**Background**

Makers of welded frames, tanks and vehicle parts want robots for MIG/MAG seams that lie deep inside fixtures. A hose outside the arm snags there. They need a six-axis arc welding robot arm with a hollow wrist, standing on its own pedestal and complete with wire feeder and torch.

**Goals**

- Carry 16 kg, with its centre up to 120 mm beyond the tool flange and 100 mm off the flange's axis.
- Reach 1,636 mm from the base axis to the wrist centre, with no dead sector round the base.
- Turn the three main axes at 175°/s or more and the wrist axes at 275°/s or more.
- Tilt the torch 110° each way and turn it endlessly.
- Return to a point within ±0.1 mm.
- Build 400 a year.

**Constraints**

- The wrist must pass a 350 mm gap and leave a 50 mm passage for the torch's supply.
- The pedestal holds the robot's foot 500 to 700 mm above the floor and stands within an 800 mm circle.
- Robot, pedestal, feeder and torch together weigh at most 500 kg.
- Spatter, fume and splashed water: IP54.
- Welding current is 250 A at half duty.
- The bought torch has a 42 mm swivel stem, a 70 mm register and four M5 screws on an 80 mm circle.
- The existing controller cabinet supplies 400 V servo amplifiers, 24 V brake outputs and an RS-422 link.
- Every axis of limited travel ends on a mechanical stop that takes the rated load at full speed. No axis may drop when power fails.
- The maker has machining, sheet-metal, welding, painting and assembly shops. It buys castings, forgings, mouldings, extrusions, gears, electronics and drives from the usual suppliers.

## Design

**What the load asks of each joint**

The payload weighs 157 N. Stretched out level, its centre lies up to 680 + 696 + 326 = 1,702 mm from the shoulder axis, so it alone brings 267 Nm. With the arm's own weight I estimate about 1,030 Nm at the shoulder and 340 Nm at the elbow. At the wrist the load's centre is 310 mm ahead and 100 mm aside: 157 N × 0.326 m = 51 Nm on A4 or A5, and 16 Nm on A6.

The second load case is a runaway into a stop. At full reach, load and speed the robot brings an estimated 1,230 J about A1.

**Getting the reach without a long lever**

I set the shoulder 260 mm ahead of the base axis. The reach is then 260 + 680 + √(670² + 188²) = 1,636 mm. With the shoulder on the base axis, the links would have to grow by 260 mm in all, and the payload's moment would rise from 267 to 308 Nm.

The forearm axis runs 188 mm above the elbow axis, so the torch hose goes in from behind, over the elbow drive.

**Driving a wrist that has a hose through it**

One way is to keep the A5 and A6 motors behind the elbow and drive through nested tubes. Those tubes and their bearings would have to surround the hose for 385 mm, from the A4 reducer to the wrist centre.

I put the motors in the wrist instead, crosswise, above and below the hose. They weigh about 1.6 kg each and sit 360 mm ahead of the elbow, which costs 2 × 1.6 × 9.81 × 0.36 = 11 Nm there. The wrist becomes a fork. A 9 mm toothed belt in each arm drives one axis, at 28:32.

A5 has a flat 100:1 reducer that also locates the head. The bearing opposite floats, so the fork is not strained. A6 goes on through mitre gears and a 22:54 spur pair to a hollow 21:1 reducer at the flange. The order matters. The spur pair has about 0.1 mm of play at 40.5 mm radius, or 8.5 arcmin. With the reducer ahead of it, that would move a nozzle 40 mm off the axis by 0.1 mm. With the reducer last, 0.005 mm remains.

The A4 motor must also keep clear of the hose's way in. It hangs upright beside the forearm and drives through a 15:30 bevel pair, a 44:84 spur pair and a hollow 23:1 reducer.

**Torque and speed, axis by axis**

| Axis | Static need, Nm | Rated / peak, Nm | Top speed, °/s | Motor at top speed, rpm |
|---|---|---|---|---|
| A1 | none | 920 / 2,600 | 200 | 4,033 |
| A2 | about 1,030 | 1,080 / 2,700 | 200 | 4,033 |
| A3 | about 340 | 410 / 1,020 | 195 | 3,933 |
| A4 | about 60 | 160 / 400 | 370 | 5,415 |
| A5 | about 60 | 96 / 230 | 310 | 5,905 |
| A6 | 16 | 40 / 90 | 610 | 5,989 |

A1 to A3 use 121:1 cycloidal reducers. Their motors may run to 4,500 rpm and the others to 6,000. For A1, 1,230 J at 3.49 rad/s means 202 kg m², which the peak torque brings to speed in 0.27 s at best.

The reducers' own bearings carry the links. At A1 the tilting moment is about 3 kNm, which the supplier has to confirm. The link arm's waist sees about 25 MPa at A2's peak torque.

**A full turn that still ends on a stop**

A block fixed to the column would meet a 40 mm dog on the base at about 168° either way and leave a dead sector. So the dog pushes a loose steel ring that trails another 19° before its arm meets a crash damper under the column. The damper is met at about 187°, past the software limit of 185°.

A damper gives 28 kN over 50 mm, or 1,400 J, and needs 44 mm for 1,230 J. It works at 153 mm radius and the dog at 204.5 mm, so the dog takes 28 × 153 / 204.5 = 21 kN. A damper is renewed after one blow.

A2 and A3 end on 56 mm polyurethane buffers. A4 ends on a padded steel lug, and A5 on a polyurethane ring on a 20 mm pin.

**Castings, plate and bar**

At 400 a year sand casting suits the links: their cored rooms hold drives and cables, and patterns are light tooling. Base and column are iron, for stiffness where mass is near the base axis. Link arm, arm housing, wrist and head are A356 aluminium, because their weight loads A2. All have draft, and seats that a cutter reaches from a few sides.

The pedestal is a rolled 550 mm tube between plates. Brackets and the stop ring are laser-cut. Shafts are turned from 42CrMo4 and ground on their seats; spur gears are hobbed from 16MnCr5, hardened, and ground in the bore. The belt covers are vacuum-formed ABS, and the hose guide is rotomoulded.

Motors with brakes and resolvers, reducers, bevel gears, belts, bearings, seals, feeder and torch are bought.

**Cables and the welding supply**

The sockets face down from a box behind the base, so their cables hang inside the circle that the welding hose sweeps. The harness rolls in a 1,040 mm loop inside the drum to follow A1, then passes shoulder and elbow in conduit loops. The wrist cables lie free for 750 mm along the forearm. A4's 165° is 220° per metre there.

The supply hose runs over a boom and the guide on the link arm to the feeder behind the elbow. Two 35 mm² conductors share 250 A at half duty: 177 A effective, or 2.5 A/mm². An acetal plate under the feeder and a phenolic disc behind the torch keep welding current out of the bearings.

**Building and looking after it**

The pedestal is welded, then drilled in a jig. Base, A1 reducer, stop ring and column follow, then the A2 drive and link arm. The arm housing comes with its elbow reducer fitted, and takes the A4 drive and the wrist body next. The head is built on the bench, slid into the fork, and held by the A5 reducer and a trunnion put in from outside. The wrist's motors, belts and covers follow. Harness, the base's covers, oil and welding equipment come last.

Belts are tightened by sliding the motors in slots behind the covers. A1 to A5 are zeroed by a ground pin pressed into a cone on the next link, and A6 by a key in two slots.

**Check against the brief**

- Payload: A3 to A6 met on static torque. With the arm stretched level, A2 comes within about 5% of its rating by estimate, so its moment has to be worked out again once the castings are weighed, then tested; above 1,080 Nm A2 needs a bigger reducer.
- Reach: met, 1,636 mm. No dead sector: met, ±185°.
- Speeds: by ratio and motor speed, 195°/s at the slowest main axis and 310°/s at the slowest wrist axis. Under full load to be tested: lifting the stretched arm at 175°/s takes 1,030 Nm × 3.05 rad/s = 3.1 kW from A2's 2.5 kW motor, which it can give only for a moment; how long and how often must be worked out from the motor's torque curve.
- Tilt: met, 130° each way. Endless torch rotation: met, through the swivel.
- Repeatability: to be tested.
- Yearly volume: the processes suit 400; not costed.
- Wrist width: met, 309 mm over the covers' screws when they are square to the gap, and about 347 mm from corner to corner when the wrist is rolled on A4. With full rear corners on the belt covers it would measure about 365 mm there and miss the 350 mm. So a flat cuts both corners back by 10 mm; its edges stand 173.3 mm off the forearm axis, and 2.8 mm stays free over the motor pulleys. Passage: met, 58 mm through head and flange; the swivel's bush and the insulating disc then narrow it to the torch's own 42 mm stem.
- Foot height: met, 600 mm. Floor circle: met, 720 mm.
- Mass: 376 kg is budgeted. A tally of the pieces suggests about 426 kg with wiring. Both are below 500 kg; to be weighed.
- IP54: to be tested.
- Welding current: sized at 2.5 A/mm²; heating to be tested.
- Torch interface: met, with a 42 mm way for the stem, a 70 mm register and four M5 threads on 80 mm. Controller interface: met in kind, with 400 V motors, 24 V brakes and an RS-422 board; whether the amplifiers give the motors' 1.2 to 6.3 A is still to be asked.
- Stops: missed at A1, A2 and A3, to be tested at A4 and A5. A1's damper has 1,400 J for 1,230 J, which is enough only if the drive is cut before the blow. In a runaway it may still push and add up to 2,600 Nm × 50 / 153 = 850 J, so the blow is 1,230 + 850 = 2,080 J. As the 1,230 J is estimated, A1 needs dampers for 15% more, 2,400 J, in the same 50 mm; their room under the column has to be checked, and their holders, dog, ring and column worked out for the higher force. At A2 the payload alone brings 16 × (1.702 × 3.49)² / 2 = 282 J, a mean of at least 23.5 kN over the 12 mm of polyurethane round the post, and about 70 kN over the third of it that can be squeezed without harm. At A3 it brings 16 × (1.022 × 3.40)² / 2 = 97 J, or about 24 kN over that third. The arm's mass and the drive's push come on top, so the buffers of A2 and A3 need more stroke, and their screws and lugs a sum for the whole blow.
- Holding without power: every motor has a brake; to be tested.

Some weak spots stay open. The torch hose has no clamp in the wrist and slides as A5 tilts, so it will wear. As it carries the welding current, a plain sleeve isn't enough: it runs from feeder to torch in a chafe-proof aramid braid, which is renewed with the hose drawn out of the arm. An endurance test has to show how long the braid lasts. The torch mount is rigid, and only the controller's collision detection guards it. Tilting A5 also turns the flange, which the controller must cancel. The buyer has yet to say whether the existing cabinet does both; if it can't detect collisions, the mount needs a breakaway coupling.

The model that follows doesn't have A1's new dampers yet. The robot can't be released before they are in and the buffers of A2 and A3 are settled.

design.py (build123d, millimetres) builds the pieces and their assembly, and ends with product, the parts list, where each made piece names the folder of its shop programs. Its other words: bodies: what moves as one, the first standing still; joins: how the copies of a body hold; joints: a tree, each at 0 in the pose drawn; stops: copies that meet at the end of a range; couples: gears, screws, belts and cables; followers: pushed along until they touch; order: each copy with the way it comes from, and how far; show: about six seconds of the product at work; stands: false if it is held, hung or bolted down; mounted: what a wall, door or bench holds; pushed: stays until it is moved on; carries: the load of its use; yearly: how many are made in a year; spec: the ratings, loads, sizes and flows of such a product; drives: what moves each axis; tools: tool points with their payload; unit: two parts of one bought reducer or screw; harnesses: wires and cables with their ends, holds and runs, cut to length. Part 1 of 5:

FILE: design.py
"""Six-axis hollow-wrist arc welding robot, 16 kg payload, 1636 mm reach, on its pedestal with feeder and torch."""
import math
from bisect import bisect
from collections import namedtuple
from functools import cache
from itertools import accumulate

from build123d import *


X, Y, Z, ORIGIN = Vector(1, 0, 0), Vector(0, 1, 0), Vector(0, 0, 1), Vector(0, 0, 0)

# ---------------------------------------------------------------- axes
# Each link is drawn about its own joint: x forward, y to the robot's left, z up; the link arm upright, the forearm level.
PEDESTAL_H = 600
SHOULDER = Vector(260, 0, 675)
ELBOW = Vector(0, 0, 680)
FOREARM_RISE, FOREARM_L, FLANGE_X = 188, 670, 190
POSE = {"A1": 9, "A2": -45, "A3": 42, "A4": -15, "A5": 67, "A6": -10}
TRAVEL = {"A1": (-185, 185), "A2": (-65, 125), "A3": (-210, 64), "A4": (-165, 165), "A5": (-130, 130)}

# ---------------------------------------------------------------- bought drives inside
Motor = namedtuple("Motor", "square length pilot pcd screw shaft reach socket")
MAIN_MOTOR = Motor(130, 200, 110, 145, 8, 22, 55, 23)
SHOULDER_MOTOR = Motor(130, 220, 110, 145, 8, 22, 55, 23)
ELBOW_MOTOR = Motor(130, 180, 110, 145, 8, 22, 45, 23)
ROLL_MOTOR = Motor(80, 205, 70, 90, 6, 16, 35, 17)
WRIST_MOTOR = Motor(60, 126, 50, 70, 5, 14, 45, 12)
# steps: from the output face to the case's start, its flange's two faces, and its end; rings: circle, count, thread
Reducer = namedtuple("Reducer", "out_d spigot flange_d steps case_ring out_ring pilot input_d")
MAIN_REDUCER = Reducer(176, 208, 244, (8, 25, 50, 80), (226, 12, 10), (140, 12, 10), 80, 40)
ELBOW_REDUCER = Reducer(132, 160, 190, (6, 20, 42, 68), (175, 12, 8), (106, 12, 8), 60, 36)
ROLL_REDUCER = Reducer(130, 140, 182, (15, 15, 80, 92), (166, 12, 6), (112, 8, 6), 90, 104)
WRIST_REDUCER = Reducer(82, 112, 112, (14, 14, 34, 34), (103, 8, 4), (58, 6, 6), 40, 28)
FLANGE_REDUCER = Reducer(90, 110, 134, (2, 2, 12, 33), (122, 6, 5), (78, 6, 4), 68, 72)
PILOT_H = 4
MAIN_STACK, ELBOW_STACK = 150, 110  # from a reducer's output face to its motor's seat
PITCH = {3: 0.5, 4: 0.7, 5: 0.8, 6: 1, 8: 1.25, 10: 1.5, 12: 1.75, 16: 2, 20: 2.5}
CLEAR = {3: 3.4, 4: 4.5, 5: 5.5, 6: 6.6, 8: 9, 10: 11, 16: 17, 20: 22}
HEAD_D = {3: 5.5, 4: 7, 5: 8.5, 6: 10, 8: 13, 10: 16, 16: 24}
KEY_AF = {3: 2.5, 4: 3, 5: 4, 6: 5, 8: 6, 10: 8, 16: 14}
WASHER_T, HUB_WASHER_T, LOCK_WASHER_T, KEEPER_WASHER_T, PULLEY_WASHER_T = 1.6, 2, 0.7, 1.2, 3
DOWEL_L = {6: 16, 8: 20, 10: 24}
PLAY, BEARING_GRIP, PRESS = 0.04, 0.01, 0.04  # on the shaft's diameter
SEAT_PLAY, RUBBER_GRIP, END_PLAY = 0.02, 0.4, 0.2  # the bore of a floating bearing; a seal in its bore; a pair of ball bearings along their shaft
CLIP_GROOVE, CLIP_W, CLIP_COLLAR = 14.3, 1.1, 1.5  # DIN 471 on 15
BUFFER_D, BUFFER_H, BUFFER_POST_D, BUFFER_FOOT, OVERRUN = 56, 44, 32, (40, 8), 2  # the buffers of A2 and A3; all stops are met OVERRUN degrees past the travel
LEAD, O_RING_LEAD = (0.5, 45), {2: (0.7, 30), 3: (1.2, 30)}  # a bore's lead-in: width, and angle to the axis; by the cord that it squeezes
# With the rated load at full speed A4 brings 50 J and A5 30 J, rotors included: 20 kN on A4's pad and 12 kN on A5's ring
STOP_PIN_D, STOP_PIN_L, STOP_RING_H = 20, 70, 36  # A5: a polyurethane ring of BUFFER_D on a pin through the fork's arm
STOP_H, STRIKER_D, STRIKER_T, STRIKER_SHANK, LUG_L, LUG_T, PAD_WEB = 16, 30, 12, 26, 28, 12, 3  # A4: a blade on the wrist, and a pad round a steel lug
PLUG_D, PLUG_PITCH, PLUG_L, PLUG_IN = 10, 1, 8, 5  # oil plugs, tapered 1 in 16, are tight PLUG_IN deep
DRAFT = 0.035  # 2 degrees

# ---------------------------------------------------------------- pedestal and base
FLOOR_PLATE_D, FLOOR_PLATE_T, ANCHOR_PCD = 720, 15.88, 650
TOP_PLATE_D, TOP_PLATE_T, PEDESTAL_BORE = 624, 38.1, 430  # thick enough for blind threads
TUBE_D, TUBE_T = 550, 6.35
TUBE_H = PEDESTAL_H - FLOOR_PLATE_T - TOP_PLATE_T
FOOT_X, FOOT_Y, FOOT_CORNER, FOOT_H, FOOT_WALL, BOLT_SEAT = 266, 249, 36, 45, 15, 29
BOLT_X, BOLT_Y, FOOT_PIN_X, FOOT_PIN_D, LIFT_X, LIFT_Y = 210, 175, 230, 12, 130, 192
DRUM_R, DRUM_T, DRUM_TOP, DRUM_ARC, DRUM_SCREW_Z = 206, 1.9, 326, 157, 55
DRUM_SCREW_ANGLES = (8, 39, DRUM_ARC - 39, DRUM_ARC - 8)
DRUM_STARTS = (0.2, -0.2 - DRUM_ARC)
A1_OUT, TOWER_ROOF, OIL_WAY_R = 310, 32, 30
TOWER_R, TOWER_FOOT_R, TOWER_WALL, RIB_T, RIB_LOW, RIB_APART = 90, 142, 9, 12, 5, 48  # a cone that goes on below the foot's skin, and two ribs from it to each bolt
LIFT_SEAT_D, LIFT_BOSS_H = 28, 22  # for eye bolts DIN 580 M10: collar 25, shank 17
POST_BACK, POST_TOP, POST_HALF, POST_DRAFT = -264, 322, 74, 0.02
POST_COVER_W, POST_COVER_H, POST_COVER_X = 66, 274, -226
INLET_AT, INLET_D = Vector(0, -20), 70
BOX_W, BOX_H, BOX_DEEP, BOX_WALL, BOX_Z, LID_T = 210, 200, 104, 5, 185, 3.04
BOARD_W, BOARD_H, BOARD_T, BOARD_UP, BOARD_SPACER = 170, 90, 1.6, 36, 10
# The sockets look down from the box's underside, so that their plugs and cables hang inside the circle that the welding hose sweeps.
SOCKET_ROW, SOCKET_WINDOW, EARTH_STUD_AT = 76, (86, 36), (-60, -78)
MOTOR_SOCKET_AT, AIR_AT, DATA_SOCKET_AT = ((u, SOCKET_ROW) for u in (-33, 41, 73))

# ---------------------------------------------------------------- column, link arm, arm housing
RIM_R, SHOULDER_R, ELBOW_R, FOREARM_R = 228, 140, 110, 92
LINK_FACE, LINK_MID, LINK_FLOOR, LINK_PAD, LINK_WALL = -70, -141, -100, -184, 9
SHOULDER_FACE, ELBOW_FACE, LUG_FACE = -50, -50, -62
A1_GAUGE_R, A2_GAUGE_R, A3_GAUGE_R = 243, 153, 123
A2_STOP, A3_STOP, STOP_FACE = (165, 25), (136, 28), -66  # the link's stop blocks: reach, and the angle of each flank
# A1 turns more than once round, so a steel dog on the base drags a loose ring against one of two crash dampers under the column
# At full reach, load and speed the robot brings 1230 J, its rotor included; a damper takes that in 44 of its 50 mm, with 21 kN on the dog, and is then renewed.
RING_D, RING_T, RING_REACH, RING_ARM_W, RING_FILLET, RING_PLAY, RING_TRAIL = 268, 19.05, 211, 44, 20, 0.3, 19
DOG_R, DOG_T, DOG_W, DOG_H, DOG_FOOT_L, DOG_FOOT_H, DOG_SCREWS, KEEPER_T, KEEPER_ARC = 204.5, 15.88, 40, 54, 100, 22, (-37, 37), 3.04, 44
DAMPER_D, DAMPER_L, DAMPER_NOSE_R, DAMPER_R, DAMPER_Z = 32, 80, 10, 153, 342.5  # its axis touches a circle of DAMPER_R
HOLDER_D, HOLDER_H, HOLDER_FLAT, HOLDER_SUNK, HOLDER_SEAT, HOLDER_ALONG = 44, 38, 14, 7.5, 364, 78
# rows: along, across from and to, along the pull from and to, fullness
NECK_ROWS = [(362, -70, 219, -128, 136, 2.8), (420, -62, 236, -116, 126, 3.2), (480, -32, 268, -98, 108, 3.6), (525, 20, 300, -76, 94, 4),
             (570, 66, 330, -54, 84, 4), (630, 102, 352, -45, 76, 4), (690, 124, 360, -42, 70, 4), (725, 140, 350, -40, 66, 4)]
NECK_RIBS, NECK_RIB_H = [[(158, 546, 1), (120, 478, 4), (140, 476, 4)], [(228, 520, 3), (182, 425, 3), (196, 421, 3), (242, 516, 3)]], 3  # on its right side
DECK_RIB, DECK_RIB_X, DECK_RIB_T = [(128, 375), (128, 400), (200, 385, 20), (216, 374, 4), (213, 362)], 70, 8  # on its left side: across, up
TAG_HOLE_R, TAG_HOLE_ANGLES = 105, (4, 10, 16)
HOOD_ROWS = [(-22, 354, 450, -224, -122, 3), (0, 350, 455, -227, -118, 3), (50, 352, 440, -216, -120, 3), (100, 354, 404, -194, -122, 3), (135, 356, 374, -172, -124, 3)]
LINK_ROWS = [(-114, -114, 114, -45, 43, 7), (12, -113, 113, -45, 43, 7), (90, -98, 98, -45, 43, 6), (180, -79, 79, -45, 43, 5), (300, -71, 71, -45, 43, 4),
             (450, -69, 69, -45, 43, 4), (555, -76, 76, -45, 43, 5), (630, -93, 93, -45, 43, 6), (672, -98, 98, -45, 43, 7), (778, -98, 98, -45, 43, 7)]
LINK_STEP, LINK_STEP_FACE, BLANK_SCREWS = [(-58, 130, 8), (58, 130, 8), (50, 236, 8), (-50, 236, 8)], -94, [(-42, 180), (42, 180)]  # two screws blank the holes for an optional range stop
ARM_ROWS = [(-114, 10, 70, -22, 14, 3), (-98, -10, 130, -38, 22, 3.5), (-50, -10, 213, -50, 25, 4), (20, -10, 261, -60, 25, 4), (85, 20, 275, -75, 25, 3.2),
            (125, 74, 277, -85, 25, 2.5), (150, 98, 277, -88, 25, 2.1), (175, 104, 272, -84, 25, 2)]
HORN = [(-80, 24), (-222, 20, 9), (-160, -58, 50), (-60, -80)]
HORN_BACK, HORN_FACE, FEEDER_POST, FEEDER_PLATE_T = -18, 12, 45, 8
FEEDER_POSTS = [Vector(x, HORN_FACE, z) for x, z in ((-178, 4), (-128, 4), (-128, -42), (-160, -26))]
FEEDER_SCREWS = [(x, z) for x in (-162, -124) for z in (-62, 42)]
GEAR_WALL, FOREARM_FACE, A4_OUT = 150, 205, 285
MOUTH_R, TRIM_D, MOUTH_LIP = 40, 12, [(68, -29), (95, -33), (130, -39), (162, -48), (193, -62), (223, -79), (255, -89), (288, -87)]  # the rear mouth's edge: angle about the forearm, and x
ANGLE_X, ROLL_MOTOR_DROP, LAY_ANGLE = 110, 124, 25

# ---------------------------------------------------------------- gears and belts
MODULE, BACKLASH, A4_GEAR_W, A6_GEAR_W = 1.5, 0.05, 14, 11
A4_TEETH, A6_TEETH, PULLEY_TEETH = (44, 84), (22, 54), (28, 32)
MITRE_MODULE, MITRE_TEETH, MITRE_TOE, MITRE_BACK, GEAR_BORE = 1.5, 24, 14, 34, 15
BEVEL_TEETH, BEVEL_FACE, PINION_BORE = (15, 30), 8, 10
KEY_W, KEY_L, KEY_SUNK, KEYWAY_TO = 5, 10, 3, 9.8  # DIN 6885
LAY_DISTANCE, A6_SHAFT_Y = MODULE * sum(A4_TEETH) / 2, MODULE * sum(A6_TEETH) / 2
LAY_Y, LAY_Z = LAY_DISTANCE * math.cos(math.radians(LAY_ANGLE)), FOREARM_RISE + LAY_DISTANCE * math.sin(math.radians(LAY_ANGLE))
A4_GEAR_X, A6_GEAR_X = 168, 132
BELT_PITCH, BELT_W, BELT_L, BELT_Y, BELT_LINE, GROOVE_W, GROOVE_DEEP = 5, 9, 785, 126, 0.57, 3.2, 2.2  # HTD 5M
BELT_CENTRES = (BELT_L - BELT_PITCH * sum(PULLEY_TEETH) / 2) / 2
MAIN_RATIO, ROLL_RATIO, TILT_RATIO, TURN_RATIO = 121, 23, 100, 21

# ---------------------------------------------------------------- wrist, head and torch
WRIST_BACK, BAY_BACK, BAY_FRONT, FORK_ROOT = A4_OUT - FOREARM_L, -360, -218, -200
FORK_IN, FORK_LIP, BELT_FLOOR, FORK_OUT, FORK_R = 92, 100, 102, 120, 70
WRIST_MOTOR_Z = 70
WRIST_MOTOR_X = -math.sqrt(BELT_CENTRES ** 2 - WRIST_MOTOR_Z ** 2)
WRIST_ROWS = [(-372, -100, 100, -70, 70, 3), (-340, -108, 108, -52, 52, 4), (-270, -108, 108, -50, 50, 4), (-210, -108, 108, -58, 58, 4), (-130, -108, 108, -48, 48, 4)]
COVER_POST, COVER_T, GASKET_T, GASKET_SET = 45, 2.6, 4.5, 3
COVER_DEEP = BELT_FLOOR + COVER_POST + COVER_T - FORK_OUT - GASKET_SET
COVER_SCREWS, COVER_SPACERS = [(-350, 22), (-200, 45), (-80, 18)], (30, COVER_POST, 30)  # the short ones stand on the stops' bosses
HEAD_HALF, HEAD_BACK, GEAR_FLOOR, HEAD_FACE, HEAD_R, BEAM_HALF = 86, 102, 126, 150, 67, 38
HEAD_PLUGS, HEAD_PLUG_Z = (66, 92, 118), 20
PASSAGE_D, LINER_D, FOREARM_BORE = 58, 64, 72
A6_OUT, A6_BORE, FLANGE_D, TOOL_PCD, TOOL_PILOT, MOUNT_PILOT = 180, 63, 95, 78, 66, 48
DISC_T, MOUNT_L, MOUNT_D, MOUNT_PCD, TORCH_PCD, STEM_D = 17, 67, 90, 59, 80, 42
DISC_PLAY = 0.16  # on the laminate's milled spigots
SWIVEL_END, NECK_L, NECK_BEND, NOZZLE_L = 108, 312, 36, 46

# ---------------------------------------------------------------- hose guide and clamps
GUIDE = [(-280, 557, 14), (-298, 518, 14), (-262, 492, 20), (-150, 452, 150), (-48, 335, 130), (-102, 150, 20), (-78, 122, 14), (-47, 124, 14), (44, 360, 120), (4, 458, 60)]
GUIDE_PANEL = [(-96, 424, 5), (-44, 338, 5), (-20, 385, 30), (-48, 426, 30)]
GUIDE_CROWN = [(-104, 500, 5), (-42, 440, 30), (-10, 406, 30), (-1, 352, 20), (52, 312, 5), (60, 420, 5), (0, 500, 5)]
GUIDE_RIBS, GUIDE_RIB_W = [((-34, 415), (-9, 437)), ((-18, 378), (14, 387))], 12  # across the sunk crown, between its screws
GUIDE_T, GUIDE_WALL, GUIDE_SUNK, CARRIER_T = 70, 4, 2, 9.53
GUIDE_SCREWS = [(-258, 518), (-70, 160), (-32, 451), (1, 412), (12, 360)]  # one at each end, three along the crown
CARRIER_SCREWS = [(x, z) for z in (205, 505) for x in (-2, 30)]
CARRIER_CLAMPS = [(-54, 76), (26, 240), (-30, 502)]
CONDUIT_D, TRUNK_D, HOSE_D, BRANCH_D, NECK_BUNDLE_D, WRIST_BUNDLE_D, A5_BUNDLE_D, A6_BUNDLE_D = 48, 38, 29, 21, 17, 17, 12, 14
TWIN_APART = 19  # between the two eyes of the clamp on the arm's crown
SWIVEL_POST_D, SWIVEL_POST_L, SWIVEL_ASIDE = 22, 80, 39
BOOM_ANGLE, BOOM_R, BOOM_Z, BOOM_L, BOOM_H, BOOM_T = 125, 232, 348, 340, 30, 12.7


# ================================================================ modelling helpers
def facing(at, way, x=None):
    """The plane through a point that looks along way."""
    return Plane(at, x_dir=x or (Y if abs(way.X) > 0.99 else X - way * way.X), z_dir=way)


def on(at, way=Z, x=None):
    return facing(at, way, x).location


def polar(r, angle, z=0):
    return Vector(r * math.cos(math.radians(angle)), r * math.sin(math.radians(angle)), z)


def leaning(r, angle, y):
    """A point r from a level axis, at an angle forward of upright."""
    return Vector(r * math.sin(math.radians(angle)), y, r * math.cos(math.radians(angle)))


def ring(at, way, pcd, count, start=None):
    """The points of a bolt circle."""
    start = 180 / count if start is None else start
    return [facing(at, way).from_local_coords(polar(pcd / 2, start + 360 * k / count)) for k in range(count)]


def moved_in(corners, inset):
    """Corners (u, v) or (u, v, radius) of the outline that runs inset inside the given one, counterclockwise."""
    points = [Vector(*c[:2]) for c in corners]
    hand = math.copysign(1, sum(a.cross(b).Z for a, b in zip(points, points[1:] + points[:1])))
    moved = []
    for before, point, after, corner in zip(points[-1:] + points, points, points[1:] + points[:1], corners):
        a, b = (point - before).normalized(), (after - point).normalized()
        radius = max(corner[2] - inset * hand * math.copysign(1, a.cross(b).Z), 1) if len(corner) > 2 else 0
        point += Z.cross(a + b) * (hand * inset / (1 + a.dot(b)))
        moved.append((point.X, point.Y, radius))
    return moved[::int(hand)]


def outline(corners, plane=Plane.XY, inset=0):
    """A sketch through corners, drawn inset inside them."""
    corners = moved_in(corners, inset)
    with BuildSketch() as sketch:
        Polygon(*[(u, v) for u, v, _ in corners], align=None)
        for u, v, radius in corners:
            if radius:
                fillet(sketch.vertices().sort_by_distance((u, v))[0], radius)
    return plane * sketch.sketch.face()


def spin(profile, at=ORIGIN, way=Z, mode=Mode.ADD):
    """Revolves a profile of (radius, height) corners about the line through at."""
    plane = facing(at, way)
    revolve(outline(profile, Plane(at, x_dir=plane.x_dir, z_dir=-plane.y_dir)), Axis(at, way), mode=mode)


def rod(d, start, end, at=ORIGIN, way=Z, bore=0, mode=Mode.ADD):
    spin([(bore / 2, start), (d / 2, start), (d / 2, end), (bore / 2, end)], at, way, mode)


def drafted(corners, plane, levels, mode=Mode.ADD):
    """An outline drawn through levels of (height, inset)."""
    loft([outline(corners, plane.offset(height), inset) for height, inset in levels], ruled=True, mode=mode)


def both_ways(low, high, slope=DRAFT):
    """Levels with draft to both sides of the parting."""
    return [(low, -low * slope), (0, 0), (high, high * slope)]


def oblong(u0, u1, v0, v1, *radius):
    return [(u0, v0, *radius), (u1, v0, *radius), (u1, v1, *radius), (u0, v1, *radius)]


def stepped(outside, inside=(), start=0, edge=0.5):
    """The profile of a turned piece from steps of (diameter, up to), with its edges chamfered."""
    def side(steps):
        ends = [start] + [z for _, z in steps]
        return [(d / 2, z) for (d, _), a, b in zip(steps, ends, ends[1:]) for z in (a, b)]
    points = side(outside) + side(inside or [(0, outside[-1][1])])[::-1]
    profile = []
    for before, point, after in zip(points[-1:] + points, points, points[1:] + points[:1]):
        a, b = Vector(*point) - Vector(*before), Vector(*after) - Vector(*point)
        if edge and point[0] and a.cross(b).Z > 0 and min(a.length, b.length) > 2.2 * edge:
            profile += [tuple(Vector(*point) + v)[:2] for v in (a.normalized() * -edge, b.normalized() * edge)]
        else:
            profile.append(point)
    return profile


def hexagon(across, start, end, mode=Mode.ADD):
    extrude(outline([tuple(polar(across / math.sqrt(3), 60 * k))[:2] for k in range(6)], Plane.XY.offset(start)), end - start, mode=mode)


def section(x, y0, y1, z0, z1, n):
    """A full oval across X, widest at z = 0, with draft to both sides; n: 2 an ellipse, 6 nearly square."""
    y, half, edges = (y0 + y1) / 2, (y1 - y0) / 2, []
    mid = 0 if z0 < 0 < z1 else (z0 + z1) / 2
    for high in (z1 - mid, z0 - mid):
        lean = min(1.5 * DRAFT * abs(high), 0.6 * half)
        turns = [k * math.pi / 400 for k in range(401)]
        rise = [abs(math.sin(t)) ** (2 / n) if 0 < k < 400 else 0 for k, t in enumerate(turns)]
        fine = [(y + (half - lean * r) * math.copysign(abs(math.cos(t)) ** (2 / n), math.cos(t)), mid + high * r) for t, r in zip(turns, rise)]
        run = [0, *accumulate(math.dist(a, b) for a, b in zip(fine, fine[1:]))]
        spots = [(bisect(run, s := run[-1] * k / 12) - 1, s) for k in range(1, 12)]
        points = [fine[0], *([a + (b - a) * (s - run[i]) / (run[i + 1] - run[i]) for a, b in zip(fine[i], fine[i + 1])] for i, s in spots), fine[-1]]
        ways = [Vector(0, -lean, way * high).normalized() * (run[-1] / 12) for way in (1, -1)]
        edges.append(Edge.make_spline([Vector(x, *p) for p in points], ways, parameters=list(range(13)), scale=False))
    return Wire(edges)


def eye(row, depth):
    """Rows that close an end as a barrel about the pull."""
    x, y0, y1, z0, z1, n = row
    return [(x + depth * (1 - math.sqrt(1 - f * f)), y0 * f, y1 * f, z0 * (1 - 1.3 * (1 - f) ** 4), z1 * (1 - 1.3 * (1 - f) ** 4), n)
            for f in (0.12, 0.2, 0.3, 0.4, 0.5, 0.6, 0.7, 0.8, 0.87, 0.93, 0.97, 0.99, 1)]


def even(rows, count):
    """Rows at even steps, on curves through the given ones."""
    steps = [math.hypot(b[0] - a[0], max(abs(v - u) for u, v in zip(a[1:5], b[1:5]))) for a, b in zip(rows, rows[1:])]
    rates = [[(v - u) / h for u, v in zip(a, b)] for a, b, h in zip(rows, rows[1:], steps)]
    slopes = [rates[0], *([2 * p * q / (p + q) if p * q > 0 else 0 for p, q in zip(a, b)] for a, b in zip(rates, rates[1:])), rates[-1]]
    out = []
    for i in range(count):
        s, k = i * sum(steps) / (count - 1), 0
        while k < len(steps) - 1 and s > steps[k]:
            s, k = s - steps[k], k + 1
        t, h = s / steps[k], steps[k]
        out.append([(1 + 2 * t) * (1 - t) ** 2 * a + t * (1 - t) ** 2 * h * p + t * t * (3 - 2 * t) * b + t * t * (t - 1) * h * q
                    for a, b, p, q in zip(rows[k], rows[k + 1], slopes[k], slopes[k + 1])])
    return out


def flowing(rows, plane=Plane.XY, wall=0, count=14):
    """A smooth solid along the plane's x through rows, or the room a wall inside it."""
    rows = even(rows, count)
    if wall:
        near = [(rows[max(k - 1, 0)], rows[min(k + 1, count - 1)]) for k in range(count)]
        rows = [(r[0], *(r[i] + wall * math.hypot(1, (b[i] - a[i]) / (b[0] - a[0])) * (1 if i % 2 else -1) for i in range(1, 5)), r[5]) for r, (a, b) in zip(rows, near)]
    return Solid.make_loft([plane * section(*r) for r in rows])


def flank(module, teeth):
    """Radii from root to tip of a 20 degree involute wheel, each with half the angle of the gap there."""
    pitch_r = module * teeth / 2
    base, root, top = pitch_r * math.cos(math.radians(20)), pitch_r - 1.25 * module, pitch_r + 1.2 * module
    roll = lambda r: math.degrees(math.tan(a := math.acos(min(base / r, 1))) - a)
    return [(r := root + (top - root) * k / 5, 90 / teeth + math.degrees(BACKLASH / 2 / pitch_r) + roll(r) - roll(pitch_r)) for k in range(6)]


def tooth_gaps(teeth, height):
    """The gaps of a spur wheel with a tooth on +x."""
    left, right = ([polar(r, 180 / teeth + side * half, height) for r, half in flank(MODULE, teeth)] for side in (1, -1))
    gap = Face(Wire([Edge.make_spline(right), Edge.make_line(right[-1], left[-1]), Edge.make_spline(left[::-1]), Edge.make_line(left[0], right[0])]))
    return [gap.rotate(Axis.Z, 360 * k / teeth) for k in range(teeth)]


# ---------------------------------------------------------------- machined features: the tool comes from "way" to each of "spots"
Cut = namedtuple("Cut", "kind name way spots d depth more lead pitch", defaults=[LEAD, None])


def faced(name, way, spots, d, stock=6, inside=0):
    """A round face, or a ring round what stands inside it."""
    return Cut("face", name, way, spots, d, stock, inside)


def bored(name, way, spots, d, depth, cored=0, lead=LEAD):
    """A seat with a lead-in chamfer."""
    return Cut("bore", name, way, spots, d, depth, cored, lead)


def drilled(name, way, spots, d, depth):
    return Cut("drill", name, way, spots, d, depth, None)


def coned(name, way, spots, d):
    """A 90 degree cone, d across at its mouth."""
    return Cut("cone", name, way, spots, d, d / 2, None)


def reamed(name, way, spots, d, depth):
    return Cut("ream", name, way, spots, d, depth, depth + 1.5)


def tapped(name, way, spots, d, depth, drill=None, pitch=None):
    return Cut("tap", name, way, spots, d, depth, drill or depth + 2 * PITCH[d], pitch=pitch or PITCH[d])


def oil_ports(name, way, spots, drill):
    """Ports for taper plugs DIN 906 M10 x 1; the thread ends within the wall, so no plug can be wound through."""
    return tapped(name, way, spots, PLUG_D, PLUG_L + 1, drill, PLUG_PITCH)


def slotted(name, way, spots, width, depth, run):
    """Round-ended slots from each spot along run."""
    return Cut("slot", name, way, spots, width, depth, run)


def cutter(cut):
    """What one feature takes away, about its spot."""
    r = cut.d / 2
    with BuildPart() as part:
        if cut.kind == "face":
            rod(cut.d, 0, cut.depth, way=cut.way, bore=cut.more)
        elif cut.kind == "bore":
            width, angle = cut.lead
            spin([(0, -cut.depth), (r, -cut.depth), (r, -width / math.tan(math.radians(angle))), (r + width, 0), (0, 0)], way=cut.way)
        elif cut.kind == "cone":
            spin([(0, -r), (r, 0), (0, 0)], way=cut.way)
        elif cut.kind == "drill":
            rod(cut.d, -cut.depth, 1, way=cut.way)
        elif cut.kind == "slot":
            with BuildSketch(facing(cut.more / 2, cut.way, cut.more.normalized())):
                SlotCenterToCenter(cut.more.length, cut.d)
            extrude(amount=-cut.depth)
        else:
            core = round(cut.d - (cut.pitch - 0.01 if cut.kind == "tap" else 0.2 if cut.d <= 13 else 0.5), 1) / 2
            spin([(0, -cut.more), (core, -cut.more), (core, -cut.depth), (r, -cut.depth), (r, 1), (0, 1)], way=cut.way)
    return part.part.solid()


def machine(cuts):
    for cut in cuts:
        tool = cutter(cut)
        add([tool.moved(Location(spot)) for spot in cut.spots], mode=Mode.SUBTRACT, clean=False)


def dowel(name, way, at, reducer):
    """The hole for the pin between two of a reducer's output screws."""
    pcd, _, d = reducer.out_ring
    return reamed(name, way, ring(at, way, pcd, 1, 0), d, DOWEL_L[d] / 2)


def seen(width, r):
    """The angle that a width takes up at a radius."""
    return math.degrees(math.asin(width / r))


def feature(cuts, name):
    return next(cut for cut in cuts if cut.name == name)


SIDE = Plane.XZ  # sketches seen from the robot's right: u forward, v up, heights toward -y
UPRIGHT = Plane(ORIGIN, x_dir=Z, z_dir=Y)  # rows that rise along z and are pulled along y
LEVEL = Plane(ORIGIN, x_dir=X, z_dir=-Y)  # rows that run forward and are pulled along y


# ================================================================ pedestal
FOOT_BOLTS = [Vector(i * BOLT_X, j * BOLT_Y, 0) for i in (1, -1) for j in (1, -1)]
FOOT_PINS = [Vector(0, j * FOOT_PIN_X, 0) for j in (1, -1)]
TOP_PLATE_CUTS = [tapped("foot bolts", Z, [p + Z * TOP_PLATE_T for p in FOOT_BOLTS], 20, 27, 31),  # blind, over the tube's wall
                  reamed("foot pins", Z, [p + Z * TOP_PLATE_T for p in FOOT_PINS], FOOT_PIN_D, TOP_PLATE_T + 2)]


def make_floor_plate():
    with BuildPart() as part:
        with BuildSketch():
            Circle(FLOOR_PLATE_D / 2)
            Circle(PEDESTAL_BORE / 2, mode=Mode.SUBTRACT)
            with PolarLocations(ANCHOR_PCD / 2, 8, 22.5):
                Circle(CLEAR[20] / 2, mode=Mode.SUBTRACT)
        extrude(amount=FLOOR_PLATE_T)
    return part.part


def make_pedestal_tube():
    with BuildPart() as part:
        rod(TUBE_D, 0, TUBE_H, bore=TUBE_D - 2 * TUBE_T)
    return part.part


def make_top_plate():
    with BuildPart() as part:
        rod(TOP_PLATE_D, 0, TOP_PLATE_T, bore=PEDESTAL_BORE)
        machine(TOP_PLATE_CUTS)
    return part.part


# ================================================================ base frame
BASE_CLAMP = polar(165, 112, FOOT_H)
LIFTING_EYES = [Vector(i * LIFT_X, j * LIFT_Y, FOOT_H - 4) for i in (1, -1) for j in (1, -1)]
POST_FACE = Plane((POST_BACK + POST_DRAFT * (BOX_Z - 2), 0, BOX_Z), x_dir=-Y, z_dir=(-1, 0, POST_DRAFT))
POST_MID = (FOOT_H + POST_TOP) / 2
POST_SIDES = [facing(Vector(POST_COVER_X, side * (POST_HALF + 4 - POST_DRAFT * (POST_MID - 2)), POST_MID), Vector(0, side, POST_DRAFT).normalized()) for side in (1, -1)]
POST_COVER_SCREWS = [Vector(0, v) for v in (-100, 100)]
BOX_SCREWS, BOX_EARTHS = [Vector(u, v) for u in (-46, 46) for v in (-70, 70)], [Vector(u, v) for v in (48, -48) for u in (-46, 46)]
DOG_AT, DOG_SEAT_HALF = Vector(-DOG_R, 0, POST_TOP - 2 - DOG_FOOT_H), DOG_FOOT_L / 2 + 0.2
BASE_CUTS = [
    faced("feet", -Z, FOOT_BOLTS, 76),
    faced("pin pads", -Z, FOOT_PINS, 40),
    drilled("foot bolts", -Z, FOOT_BOLTS, CLEAR[20], FOOT_H),
    reamed("foot pins", -Z, FOOT_PINS, FOOT_PIN_D, 16),
    faced("reducer seat", Z, [Z * A1_OUT], 190),
    bored("reducer pilot", Z, [Z * A1_OUT], MAIN_REDUCER.pilot, PILOT_H + 1),
    tapped("reducer screws", Z, ring(Z * A1_OUT, Z, *MAIN_REDUCER.out_ring[:2]), 10, 22),
    drilled("oil way", Z, [Vector(OIL_WAY_R, 0, A1_OUT)], 11, TOWER_ROOF / 2 + 7),
    faced("bolt seats", Z, [p + Z * BOLT_SEAT for p in FOOT_BOLTS], 56, FOOT_H - BOLT_SEAT),
    faced("clamp seat", Z, [BASE_CLAMP], 24),
    faced("lifting eye seats", Z, LIFTING_EYES, LIFT_SEAT_D),
    tapped("lifting eyes", Z, LIFTING_EYES, 10, LIFT_BOSS_H + 4),
    tapped("clamp", Z, [BASE_CLAMP], 10, FOOT_WALL + 3),
    faced("notch seat", Z, [Vector(-A1_GAUGE_R, 0, POST_TOP)], 22),
    slotted("dog seat", Z, [Vector(DOG_AT.X, 10 - DOG_SEAT_HALF, POST_TOP + 4)], 20, POST_TOP + 4 - DOG_AT.Z, Y * (2 * DOG_SEAT_HALF - 20)),
    slotted("dog shoulders", Z, [Vector(DOG_AT.X - 8, side * (DOG_SEAT_HALF - 10), POST_TOP + 4) for side in (1, -1)], 20, POST_TOP + 4 - DOG_AT.Z, X * 20),
    tapped("dog screws", Z, [DOG_AT + Y * y for y in DOG_SCREWS], 8, 16),
    tapped("notch plug", Z, [Vector(-A1_GAUGE_R, 0, POST_TOP)], 6, 10)]
BASE_DRAINS = [drilled("drains", Z, [polar(185, angle, FOOT_H) for angle in (-140, -90, -25, 25, 90, 140)], 8, FOOT_WALL + 4)]
DRUM_SCREWS = [start + angle for start in DRUM_STARTS for angle in DRUM_SCREW_ANGLES]
BASE_JIG = [tapped("drum screw", polar(1, angle), [polar(DRUM_R, angle, DRUM_SCREW_Z)], 5, 14) for angle in DRUM_SCREWS]
BASE_JIG += [tapped(name, POST_FACE.z_dir, [POST_FACE.from_local_coords(p) for p in spots], 6, 15) for name, spots in (("box screws", BOX_SCREWS), ("earth", BOX_EARTHS))]
BASE_JIG += [tapped("cover screws", side.z_dir, [side.from_local_coords(p) for p in POST_COVER_SCREWS], 5, 16) for side in POST_SIDES]
BASE_JIG += [oil_ports("oil drain", X, [Vector(TOWER_R + 0.5, 0, A1_OUT - TOWER_ROOF / 2)], TOWER_R - OIL_WAY_R)]  # behind the drum


def foot_outline(z, inset):
    """A square with bulging sides and round corners."""
    corner = Vector(BOLT_X, BOLT_Y) * (1 + (FOOT_CORNER + 6 - 1.15 * inset) / math.hypot(BOLT_X, BOLT_Y))
    corners = [(corner.X, corner.Y), (-corner.X, corner.Y), (-corner.X, -corner.Y), (corner.X, -corner.Y)]
    crowns = [(0, FOOT_Y - inset), (inset - FOOT_X, 0), (0, inset - FOOT_Y), (FOOT_X - inset, 0)]
    with BuildSketch(Plane.XY.offset(z)) as sketch:
        with BuildLine():
            for k in range(4):
                ThreePointArc(corners[k], crowns[k], corners[(k + 1) % 4])
        make_face()
        fillet(sketch.vertices(), FOOT_CORNER + 14)
    return sketch.sketch.face()


POST = oblong(POST_BACK, -190, -POST_HALF - 4, POST_HALF + 4, 16)
POST_RIBS = [oblong(-204, -188, -150, 150), *([(x, side * y) for x, y in rib] for side in (1, -1) for rib in  # they lead the stop's blow from the post to the bolts
             ([(-270, 50), (-236, 50), (-218, 150), (-270, 150)], oblong(-260, -120, POST_HALF - 8, POST_HALF + 4)))]


@cache
def base_skin():
    with BuildPart() as part:
        loft([foot_outline(z, inset) for z, inset in ((2, 0), (24, 1), (31, 4), (35, 10), (FOOT_H, 46))], ruled=True)
        spin([(0, 40), (TOWER_FOOT_R + 10, 40), (TOWER_FOOT_R + 10, FOOT_H - 1), (TOWER_FOOT_R - 2, FOOT_H + 9, 15), (TOWER_R + 1, A1_OUT - TOWER_ROOF, 40), (TOWER_R, A1_OUT + 3), (0, A1_OUT + 3)])
        spin([(DRUM_R - 12, 40), (DRUM_R, 40), (DRUM_R - 0.5, 65), (DRUM_R - 11, 65)])
        drafted(POST, Plane.XY, [(2, 0), (POST_TOP + 3, POST_DRAFT * (POST_TOP + 1))])
        for spot, r in [(p, 32) for p in FOOT_BOLTS] + [(p, 16) for p in FOOT_PINS]:
            spin([(0, -3), (r - 1, -3), (r, 3), (0, 3)], spot)
    return part.part


@cache
def base_rooms():
    with BuildPart() as part:
        loft([foot_outline(z, inset) for z, inset in ((2, 12), (22, 14), (FOOT_H - FOOT_WALL, 50))], ruled=True)
        for spot, r in [(p, 36) for p in FOOT_BOLTS] + [(p, 19) for p in FOOT_PINS]:
            spin([(0, 0), (r, 0), (r + 3, FOOT_H), (0, FOOT_H)], spot, mode=Mode.SUBTRACT)
        for spot in LIFTING_EYES:
            spin([(0, -LIFT_BOSS_H), (13, -LIFT_BOSS_H), (15, 0), (0, 0)], spot, mode=Mode.SUBTRACT)
        for spot, v in ((p, side * RIB_APART / 2) for p in FOOT_BOLTS for side in (1, -1)):
            drafted(oblong(100, 260, v - RIB_T / 2, v + RIB_T / 2), Plane(ORIGIN, x_dir=spot, z_dir=Z), [(RIB_LOW, 0), (FOOT_H, -1)], Mode.SUBTRACT)
        for rib in POST_RIBS:
            drafted(rib, Plane.XY, [(RIB_LOW, 0), (FOOT_H, -1)], Mode.SUBTRACT)
        spin([(0, RIB_LOW), (TOWER_FOOT_R + 10, RIB_LOW), (TOWER_FOOT_R + 11, FOOT_H), (0, FOOT_H)], mode=Mode.SUBTRACT)
        spin([(0, 3), (TOWER_FOOT_R - 1, 3), (TOWER_FOOT_R - 2, 26, 10), (TOWER_FOOT_R - TOWER_WALL - 2, FOOT_H + 9, 10), (TOWER_R + 1 - TOWER_WALL, A1_OUT - TOWER_ROOF, 8), (0, A1_OUT - TOWER_ROOF)])
        drafted(oblong(POST_BACK + 11, -200, 8 - POST_HALF, POST_HALF - 8, 12), Plane.XY, [(10, 6), (110, 2), (POST_TOP - 16, 6)])
        extrude(outline([(-244, POST_TOP - 10), (-218, DOG_AT.Z - 15, 8), (-190, DOG_AT.Z - 20), (-190, POST_TOP - 10)], SIDE), POST_HALF, both=True, mode=Mode.SUBTRACT)
        rod(INLET_D, -80, 5, POST_FACE.from_local_coords(INLET_AT), POST_FACE.z_dir)
    return [part.part]


def casting(skin, rooms, cuts):
    """A casting as it leaves the mill: its skin less its cores and its machined features."""
    with BuildPart() as part:
        add(skin, clean=False)
        for room in rooms:
            add(room, mode=Mode.SUBTRACT, clean=False)
        machine(cuts)
    return part.part


def make_base_frame():
    return casting(base_skin(), base_rooms(), BASE_DRAINS + BASE_CUTS + BASE_JIG)


DRUM_CUTS = [drilled("screw", polar(1, angle), [polar(DRUM_R + DRUM_T, angle, DRUM_SCREW_Z)], 6, 4) for angle in DRUM_SCREW_ANGLES]


def make_drum_shell():
    with BuildPart() as part:
        revolve(outline(oblong(DRUM_R, DRUM_R + DRUM_T, FOOT_H, DRUM_TOP), SIDE), Axis.Z, DRUM_ARC)
        machine(DRUM_CUTS)
    return part.part


# ---------------------------------------------------------------- connector box: z runs back from the base frame, y is up
BOX_PLANE = POST_FACE.offset(GASKET_SET)
BOX = oblong(-BOX_W / 2, BOX_W / 2, -BOX_H / 2, BOX_H / 2, 12)
LID_SCREWS = [Vector(i * (BOX_W / 2 - 9), j * (BOX_H / 2 - 9)) for i in (1, -1) for j in (1, -1)]
BOARD_HOLES = [Vector(i * (BOARD_W / 2 - 5), j * (BOARD_H / 2 - 5)) for i in (1, 0, -1) for j in (1, -1)]
MOTOR_SOCKET_SCREWS = [Vector(*MOTOR_SOCKET_AT) + Vector(i * 51.5, j * 16) for i in (1, -1) for j in (1, -1)]  # size 16B bulkhead housing
DATA_SOCKET_SCREWS = [Vector(*DATA_SOCKET_AT) + Vector(i * 12.5, j * 12.5) for i in (1, -1) for j in (1, -1)]  # M23 flange socket
BOX_JIG = [drilled("screws", -Z, BOX_SCREWS + BOX_EARTHS, CLEAR[6], BOX_WALL + 2)]
SOCKET_PAD = SIDE.offset(BOX_H / 2 + 0.5)
WINDOW_AT, WINDOW_SIDES = SOCKET_PAD.from_local_coords(MOTOR_SOCKET_AT), (X * (SOCKET_WINDOW[0] - 6.4), Z * (SOCKET_WINDOW[1] - 6.4))
BOX_CUTS = [
    faced("rim", Z, [Z * BOX_DEEP], 300),
    tapped("lid screws", Z, [p + Z * BOX_DEEP for p in LID_SCREWS], 5, 12),
    faced("socket pad", -Y, [SOCKET_PAD.from_local_coords((0, SOCKET_ROW))], 200),
    *(slotted("socket window", -Y, [WINDOW_AT + (across * side - run) / 2 for side in (1, -1)], 6.4, 8, run) for run, across in (WINDOW_SIDES, WINDOW_SIDES[::-1])),
    drilled("data socket", -Y, [SOCKET_PAD.from_local_coords(DATA_SOCKET_AT)], 22, 12),
    tapped("air coupling", -Y, [SOCKET_PAD.from_local_coords(AIR_AT)], 10, 10),
    tapped("socket screws", -Y, [SOCKET_PAD.from_local_coords(p) for p in MOTOR_SOCKET_SCREWS + DATA_SOCKET_SCREWS], 3, 12, 15)]


@cache
def box_skin():
    with BuildPart() as part:
        drafted(BOX, Plane.XY, [(0, 3), (BOX_DEEP + 2, 0)])
        fillet(part.edges().group_by(Axis.Z)[0], 4)
        drafted(oblong(12 - BOX_W / 2, BOX_W / 2 - 12, -BOX_H / 2 - 3.2, 10 - BOX_H / 2, 3), Plane.XY, [(SOCKET_ROW - 24, 1.1), (BOX_DEEP + 2, 0)])
    return part.part


@cache
def box_rooms():
    u, v, cut = BOX_W / 2 - BOX_WALL, BOX_H / 2 - BOX_WALL, 17
    room = [(u - cut, v), (cut - u, v), (-u, v - cut), (-u, cut - v), (cut - u, -v), (u - cut, -v), (u, cut - v), (u, v - cut)]
    with BuildPart() as part:
        drafted([(*p, 8) for p in room], Plane.XY, [(BOX_WALL, 3), (BOX_DEEP + 4, 0)])
        fillet(part.edges().group_by(Axis.Z)[0], 3)
        rod(INLET_D, -1, BOX_WALL + 1, INLET_AT)
        with BuildSketch(facing(WINDOW_AT, -Y)):
            RectangleRounded(SOCKET_WINDOW[0] - 6, SOCKET_WINDOW[1] - 6, 3)
        extrude(amount=12, both=True)
    return [part.part]


def make_connector_box():
    return casting(box_skin(), box_rooms(), BOX_JIG + BOX_CUTS)


def make_connector_plate():
    with BuildPart() as part:
        with BuildSketch():
            RectangleRounded(BOX_W, BOX_H, 12)
            with Locations(*LID_SCREWS):
                Circle(CLEAR[5] / 2, mode=Mode.SUBTRACT)
        extrude(amount=LID_T)
        machine(LID_CUTS)
    return part.part


LID_CUTS = [tapped("spacers", Z, [p + Vector(0, BOARD_UP, LID_T) for p in BOARD_HOLES], 3, 5), drilled("earth stud", Z, [Vector(*EARTH_STUD_AT, LID_T)], CLEAR[6], 6)]


def make_resolver_board():
    with BuildPart() as part:
        with BuildSketch():
            Rectangle(BOARD_W, BOARD_H)
            with Locations(*BOARD_HOLES):
                Circle(1.6, mode=Mode.SUBTRACT)
        extrude(amount=BOARD_T)
    return part.part


# ================================================================ rotating column
def drive_seats(axis, out, way, reducer, motor, stack):
    """The seats of a main reducer and its motor; way runs from the output face to the motor."""
    flange, seat = out + way * reducer.steps[2], out + way * stack
    return [faced(f"{axis} flange seat", -way, [flange], reducer.flange_d + 4, 34 if way == Y else 6),
            bored(f"{axis} spigot", -way, [flange], reducer.spigot, 34, reducer.spigot - 6, O_RING_LEAD[3]),
            tapped(f"{axis} case screws", -way, ring(flange, way, *reducer.case_ring[:2]), reducer.case_ring[2], 21),
            faced(f"{axis} motor seat", way, [seat], 172, 10),
            bored(f"{axis} motor pilot", way, [seat], motor.pilot, 25, motor.pilot - 6, O_RING_LEAD[2]),
            tapped(f"{axis} motor screws", way, ring(seat, way, motor.pcd, 4), motor.screw, 15)]


def ears(centre, buffers, gauge):
    """Lugs round a joint for its buffers and its gauge."""
    for spot, r in [(p, 23) for p in buffers] + [(gauge, 19)]:
        root = Vector(spot.X, 0, spot.Z)
        drafted(oblong(-40, r, -r, r, r - 1), Plane(root, x_dir=root - centre, z_dir=Y), both_ways(spot.Y - 3, 8))


def gauge_seat(name, gauge, out):
    """A gauge's ear is milled off right across, down to the seat, so that cap and hexagon stand free."""
    return slotted(name, Y, [Vector(gauge.X - 20, 9, gauge.Z) + out * 6], 36, 9 - LUG_FACE - GAUGE_SPAN, X * 40)


def damper_seat(side):
    """Where a damper's holder stands: z looks down, and x along the damper, whose nose meets the stop ring's arm at the end of its trail."""
    nose = HOLDER_ALONG - HOLDER_FLAT - DAMPER_L + DAMPER_NOSE_R
    angle = RING_TRAIL + seen(RING_ARM_W / 2 + DAMPER_NOSE_R, math.hypot(DAMPER_R, nose)) - math.degrees(math.atan2(nose, DAMPER_R))
    along = polar(1, side * (angle + 90))
    return facing(polar(DAMPER_R, side * angle, HOLDER_SEAT) + along * HOLDER_ALONG, -Z, -along)


A1_SEAT, A2_SEAT = A1_OUT + MAIN_STACK, LINK_FACE + MAIN_STACK
UNDER_CLAMP, DECK_CLAMP, HOOD_CLAMP = polar(168, 105, 360), polar(180, 212, 383), Vector(-172, 0, 452)
BOSS_CLAMP, NECK_CLAMP, COLUMN_EARTH = polar(106, 252, A1_SEAT), polar(170, 88, 385), polar(180, 240, 383)
HOSE_BRACKET_AT = Vector(-42, -178, 378)
HOSE_BRACKET_SCREWS, HOSE_BRACKET_CLAMPS = [Vector(-20, 8), Vector(20, 8)], [Vector(0, -18), Vector(0, -80)]
BOOM_PAD = facing(polar(BOOM_R, BOOM_ANGLE, BOOM_Z), polar(1, BOOM_ANGLE), polar(1, BOOM_ANGLE + 90))
BOOM_SCREWS, BOOM_CLAMP = [Vector(0, -7), Vector(0, 7), Vector(48, 0)], Vector(BOOM_L - 16, 0, BOOM_T)  # the third screw takes the bending off the pair
COLUMN_JIG = [tapped("boom screws", BOOM_PAD.z_dir, [BOOM_PAD.from_local_coords(p) for p in BOOM_SCREWS], 8, 25),
              tapped("tag holes", Y, [SHOULDER + leaning(TAG_HOLE_R, angle, A2_SEAT + 3) for angle in TAG_HOLE_ANGLES], 5, 10)]
A2_GAUGE = SHOULDER + leaning(A2_GAUGE_R, 0, SHOULDER_FACE)
DAMPER_SEATS, HOLDER_SCREWS = [damper_seat(side) for side in (-1, 1)], [Y * 11, Y * -11]
DAMPER_BOSSES = [seat.origin - Z * HOLDER_SUNK for seat in DAMPER_SEATS]
A2_BUFFERS = [SHOULDER + leaning(A2_GAUGE_R, end + side * (OVERRUN + A2_STOP[1] + seen(BUFFER_D / 2, A2_GAUGE_R)), SHOULDER_FACE) for end, side in zip(TRAVEL["A2"], (-1, 1))]
GAUGE_SPAN = 40  # from a cartridge's seat to that of its notch plug
COLUMN_CUTS = [
    faced("shoulder face", -Y, [SHOULDER + Y * SHOULDER_FACE], 284, 30),
    *drive_seats("A1", Z * A1_OUT, Z, MAIN_REDUCER, MAIN_MOTOR, MAIN_STACK),
    *drive_seats("A2", SHOULDER + Y * LINK_FACE, Y, MAIN_REDUCER, MAIN_MOTOR, MAIN_STACK),
    faced("A2 buffer seats", -Y, A2_BUFFERS, BUFFER_D + 4, BUFFER_H),
    faced("gauge ear", -Y, [A2_GAUGE], 44, 20),
    tapped("A2 buffers", -Y, A2_BUFFERS, 16, 25),
    faced("damper ways", -Z, [seat.from_local_coords((HOLDER_D / 2, 0, HOLDER_SEAT - DAMPER_Z - DAMPER_D / 2 - 1)) for seat in DAMPER_SEATS], DAMPER_D),
    bored("damper seats", -Z, DAMPER_BOSSES, HOLDER_D, HOLDER_SUNK),
    tapped("damper screws", -Z, [seat.from_local_coords(p) for seat in DAMPER_SEATS for p in HOLDER_SCREWS], 8, 13, 15),
    gauge_seat("A2 gauge seat", A2_GAUGE, Z),
    tapped("A2 gauge", -Y, [A2_GAUGE], 10, 32),
    faced("A1 gauge seat", Z, [Vector(-A1_GAUGE_R, 0, POST_TOP + GAUGE_SPAN)], 22, 10),
    tapped("A1 gauge", Z, [Vector(-A1_GAUGE_R, 0, POST_TOP + GAUGE_SPAN)], 10, 34),
    faced("lower clamp seat", -Z, [UNDER_CLAMP], 32),
    tapped("lower clamp", -Z, [UNDER_CLAMP], 10, 15),
    faced("clamp seats", Z, [DECK_CLAMP, HOOD_CLAMP, BOSS_CLAMP, NECK_CLAMP, COLUMN_EARTH], 22, 14),
    tapped("branch clamp", Z, [BOSS_CLAMP], 6, 12),
    tapped("neck clamp and earth", Z, [NECK_CLAMP, COLUMN_EARTH], 6, 12),
    tapped("conduit clamp", Z, [DECK_CLAMP], 10, 16),
    tapped("hose clamp", Z, [HOOD_CLAMP], 8, 16),
    faced("bracket seat", Z, [HOSE_BRACKET_AT], 76, 24),
    tapped("bracket screws", Z, [HOSE_BRACKET_AT + p for p in HOSE_BRACKET_SCREWS], 6, 21),
    oil_ports("A2 oil plugs", Y, [SHOULDER + leaning(93, angle, A2_SEAT + 3) for angle in (0, 90, 180)], 29),  # fill, level and drain
    oil_ports("A1 oil plugs", Z, [polar(93, angle, A1_SEAT + 3) for angle in (150, 200)], 31)]
HOOD_PLANE = Plane(ORIGIN, x_dir=Y, z_dir=X)
HOOD_MOUTH, NECK_WINDOW = Vector(-174, 0, 412), [(160, 462, 4), (212, 508, 4), (176, 512, 4), (156, 492, 4)]

@cache
def column_skin():
    with BuildPart() as ribs:
        for rib in NECK_RIBS:
            drafted(rib, SIDE, [(40, -2.5), (125, 0.5)])
        add(flowing(NECK_ROWS, UPRIGHT.offset(-NECK_RIB_H)), mode=Mode.INTERSECT)
    with BuildPart() as part:
        spin([(0, 316), (RIM_R - 12, 330), (RIM_R, 333), (RIM_R, 366, 14), (200, 381, 30), (138, 394, 16), (128, A1_SEAT + 1, 16), (0, A1_SEAT + 9)])
        for side in (1, -1):  # a flat on each side of the rim to lie on
            rod(200, RIM_R - 3.5, RIM_R + 1, Z * 350, Y * side, mode=Mode.SUBTRACT)
        add(flowing(NECK_ROWS, UPRIGHT))
        add(ribs.part)
        loft([outline(DECK_RIB, facing(X * (DECK_RIB_X + side * (DECK_RIB_T / 2 + RIM_R * DRAFT)), X + Y * (side * DRAFT), Y - X * (side * DRAFT))) for side in (-1, 1)], ruled=True)
        add(flowing(HOOD_ROWS, HOOD_PLANE, count=10))
        loft([outline(oblong(-24 + w, 60 - w, -v, v, 3), BOOM_PAD.offset(w)) for v, w in ((14.7, -20), (13.5, 0))], ruled=True)
        spin([(0, SHOULDER_FACE - 3), (SHOULDER_R - 2, SHOULDER_FACE - 3), (SHOULDER_R, 0), (SHOULDER_R - 5, A2_SEAT + 16, 12), (114, A2_SEAT + 16, 3),
              (110, A2_SEAT + 3, 3), (0, A2_SEAT + 3)], SHOULDER, Y)
        ears(SHOULDER, A2_BUFFERS, A2_GAUGE)
        drafted(oblong(-A1_GAUGE_R - 14, -210, 333, 365, 6), SIDE, both_ways(-15, 15))
    return part.part


@cache
def column_rooms():
    with BuildPart() as neck:
        add(flowing(NECK_ROWS[:6], UPRIGHT, wall=9))
        spin([(0, 300), (136, 300), (136, 392), (122, A1_SEAT + 8), (98, A1_SEAT + 8), (98, 700), (0, 700)], mode=Mode.SUBTRACT)
        rod(2 * SHOULDER_R - 4, -200, 200, SHOULDER, Y, mode=Mode.SUBTRACT)
        rod(2 * SHOULDER_R + 20, -200, SHOULDER_FACE + 9, SHOULDER, Y, mode=Mode.SUBTRACT)
        rod(BUFFER_D + 20, -100, 9, A2_BUFFERS[1], Y, mode=Mode.SUBTRACT)
    with BuildPart() as under:
        spin([(0, 310), (215, 310), (217, 358, 8), (197, 371, 20), (137, 383, 5), (133, 355.3), (126, 355.3), (124.5, 357), (101, 357), (101, 392), (116, 398, 5), (116, A1_SEAT - 24, 8),
              (52, A1_SEAT - 24), (52, A1_SEAT + 3), (87, A1_SEAT + 3), (89, 640), (0, 640)])
        for spot, d, low in ((UNDER_CLAMP, 28, 357), (DECK_CLAMP, 28, 360), (HOSE_BRACKET_AT, 84, 360)):
            rod(d, low, 392, Vector(spot.X, spot.Y), mode=Mode.SUBTRACT)
        add(neck.part.solids().sort_by(SortBy.VOLUME)[-1])
        for spot in DAMPER_BOSSES:
            spin([(0, 0), (HOLDER_D / 2 + 7, 0), (HOLDER_D / 2 + 8, 28), (0, 28)], spot, mode=Mode.SUBTRACT)
        loft([outline(oblong(x0, x1, z0, z1, 12), SIDE.offset(-y)) for y, x0, x1, z0, z1 in
              ((-24, -203, -145, 355, 439), (0, -205, -143, 352, 441), (50, -200, -138, 345, 425), (105, -172, -128, 340, 384))], ruled=True)
        drafted(NECK_WINDOW, SIDE, [(-60, -1), (-135, 1)])
    with BuildPart() as shoulder:
        flange = LINK_FACE + MAIN_REDUCER.steps[2]
        spin([(0, -80), (121, -80), (121, flange - 3), (101, flange - 3), (101, flange + 30), (128, flange + 36, 5), (126, A2_SEAT - 22, 8), (52, A2_SEAT - 22),
              (52, A2_SEAT + 10), (0, A2_SEAT + 10)], SHOULDER, Y)
    return [under.part, shoulder.part]


def make_rotating_column():
    return casting(column_skin(), column_rooms(), COLUMN_CUTS + COLUMN_JIG)


# ================================================================ link arm
LINK_PLANE = UPRIGHT.offset(LINK_MID)
LINK_EYES = [("A2", ORIGIN, MAIN_REDUCER, 84), ("A3", ELBOW, ELBOW_REDUCER, 66)]
LINK_LUGS = [Vector(0, LUG_FACE, A2_GAUGE_R), ELBOW + Vector(0, LUG_FACE, -A3_GAUGE_R)]
LINK_CLAMPS = [Vector(37, LINK_FLOOR - 8, 84), ELBOW + Vector(33, LINK_FLOOR - 8, -74)]
LINK_BLANKS = [Vector(x, LINK_STEP_FACE - 2, z) for x, z in BLANK_SCREWS]
LINK_CUTS = [
    *(cut for axis, at, reducer, r in LINK_EYES for cut in (
        faced(f"{axis} hub", Y, [at + Y * LINK_FACE], 2 * r + 36),
        bored(f"{axis} pilot", Y, [at + Y * LINK_FACE], reducer.pilot, PILOT_H + 1),
        drilled(f"{axis} screws", Y, ring(at + Y * LINK_FACE, Y, *reducer.out_ring[:2]), CLEAR[reducer.out_ring[2]], 34),
        dowel(f"{axis} dowel", Y, at + Y * LINK_FACE, reducer),
        faced(f"{axis} screw seat", -Y, [at + Y * LINK_FLOOR], 2 * r - 6))),
    faced("lugs", Y, LINK_LUGS, 36),
    tapped("notch plugs", Y, LINK_LUGS, 6, 10),
    faced("blank screw seats", Y, LINK_BLANKS, 18),
    tapped("blank screws", Y, LINK_BLANKS, 8, 16),
    faced("clamp seats", -Y, LINK_CLAMPS, SWIVEL_POST_D),
    tapped("clamps", -Y, LINK_CLAMPS, 10, 22, 25),
    faced("carrier pads", -Y, [Vector(x, LINK_PAD - 4, z) for x, z in CARRIER_SCREWS], 30),
    tapped("carrier screws", -Y, [Vector(x, LINK_PAD - 4, z) for x, z in CARRIER_SCREWS], 8, 17)]
LINK_DRAINS = [drilled("drains", Y, [Vector(x, STOP_FACE, z) for x in (-22, 22) for z in (116, ELBOW.Z - 110)], 8, 48)]  # from the open pockets, through the stop blocks


@cache
def link_skin():
    with BuildPart() as part:
        add(flowing(eye(LINK_ROWS[0], 114) + LINK_ROWS[1:-1] + eye(LINK_ROWS[-1], -98)[::-1], LINK_PLANE, count=40))
        for _, at, _, r in LINK_EYES:
            spin([(0, -125), (r + 20, -125), (r + 16, -96), (r + 10, LINK_FACE + 3), (0, LINK_FACE + 3)], at, Y)
        for at, way, (reach, angle) in ((ORIGIN, 1, A2_STOP), (ELBOW, -1, A3_STOP)):
            corner = leaning(reach, angle, 0)
            drafted([(0, at.Z), *((side * corner.X, at.Z + way * corner.Z, 3) for side in (1, -1))], SIDE, [(-STOP_FACE, 0), (10 - LINK_FLOOR, -1.2)])
        drafted(LINK_STEP, SIDE, [(-LINK_STEP_FACE, 3), (9 - LINK_STEP_FACE, -3)])
        for lug in LINK_LUGS:
            spin([(0, -42), (24, -42), (16, -26, 10), (15, 3), (0, 3)], lug, Y)
        for x, z in CARRIER_SCREWS:
            spin([(0, -6), (15, -6), (12, 6), (0, 6)], Vector(x, LINK_PAD, z), -Y)
    return part.part


def link_pockets(levels):
    """The two drop-shaped pockets by which the harness enters and leaves."""
    for (_, at, _, r), way, reach in zip(LINK_EYES, (1, -1), (150, 140)):
        faces = []
        for y, inset in levels:
            with BuildSketch(Plane(at + Y * y, x_dir=Z * way, z_dir=-Y)) as drop:
                add(belt_shape(r - inset, 32 - inset, reach - 32))
            faces.append(drop.sketch.face())
        loft(faces, ruled=True)


def belt_shape(r0, r1, centres):
    """The outline round two circles on the x axis."""
    angle = math.degrees(math.acos((r0 - r1) / centres))
    a, b, c, d = polar(r0, angle), polar(r0, -angle), X * centres + polar(r1, -angle), X * centres + polar(r1, angle)
    return Face(Wire([Edge.make_three_point_arc(a, X * -r0, b), Edge.make_line(b, c), Edge.make_three_point_arc(c, X * (centres + r1), d), Edge.make_line(d, a)]))


@cache
def link_rooms():
    with BuildPart() as part:
        add(flowing([(108, -94, 94, -45, 43, 6), *LINK_ROWS[3:7], (592, -84, 84, -45, 43, 5.5)], LINK_PLANE, wall=LINK_WALL))
        link_pockets([(LINK_FLOOR - 10, 0), (-195, -3)])
        for _, at, _, r in LINK_EYES:
            spin([(0, 3), (r - 3, 3), (r - 1, 12), (0, 12)], at + Y * LINK_FLOOR, -Y)
    return [part.part]


def make_link_arm():
    return casting(link_skin(), link_rooms(), LINK_DRAINS + LINK_CUTS)
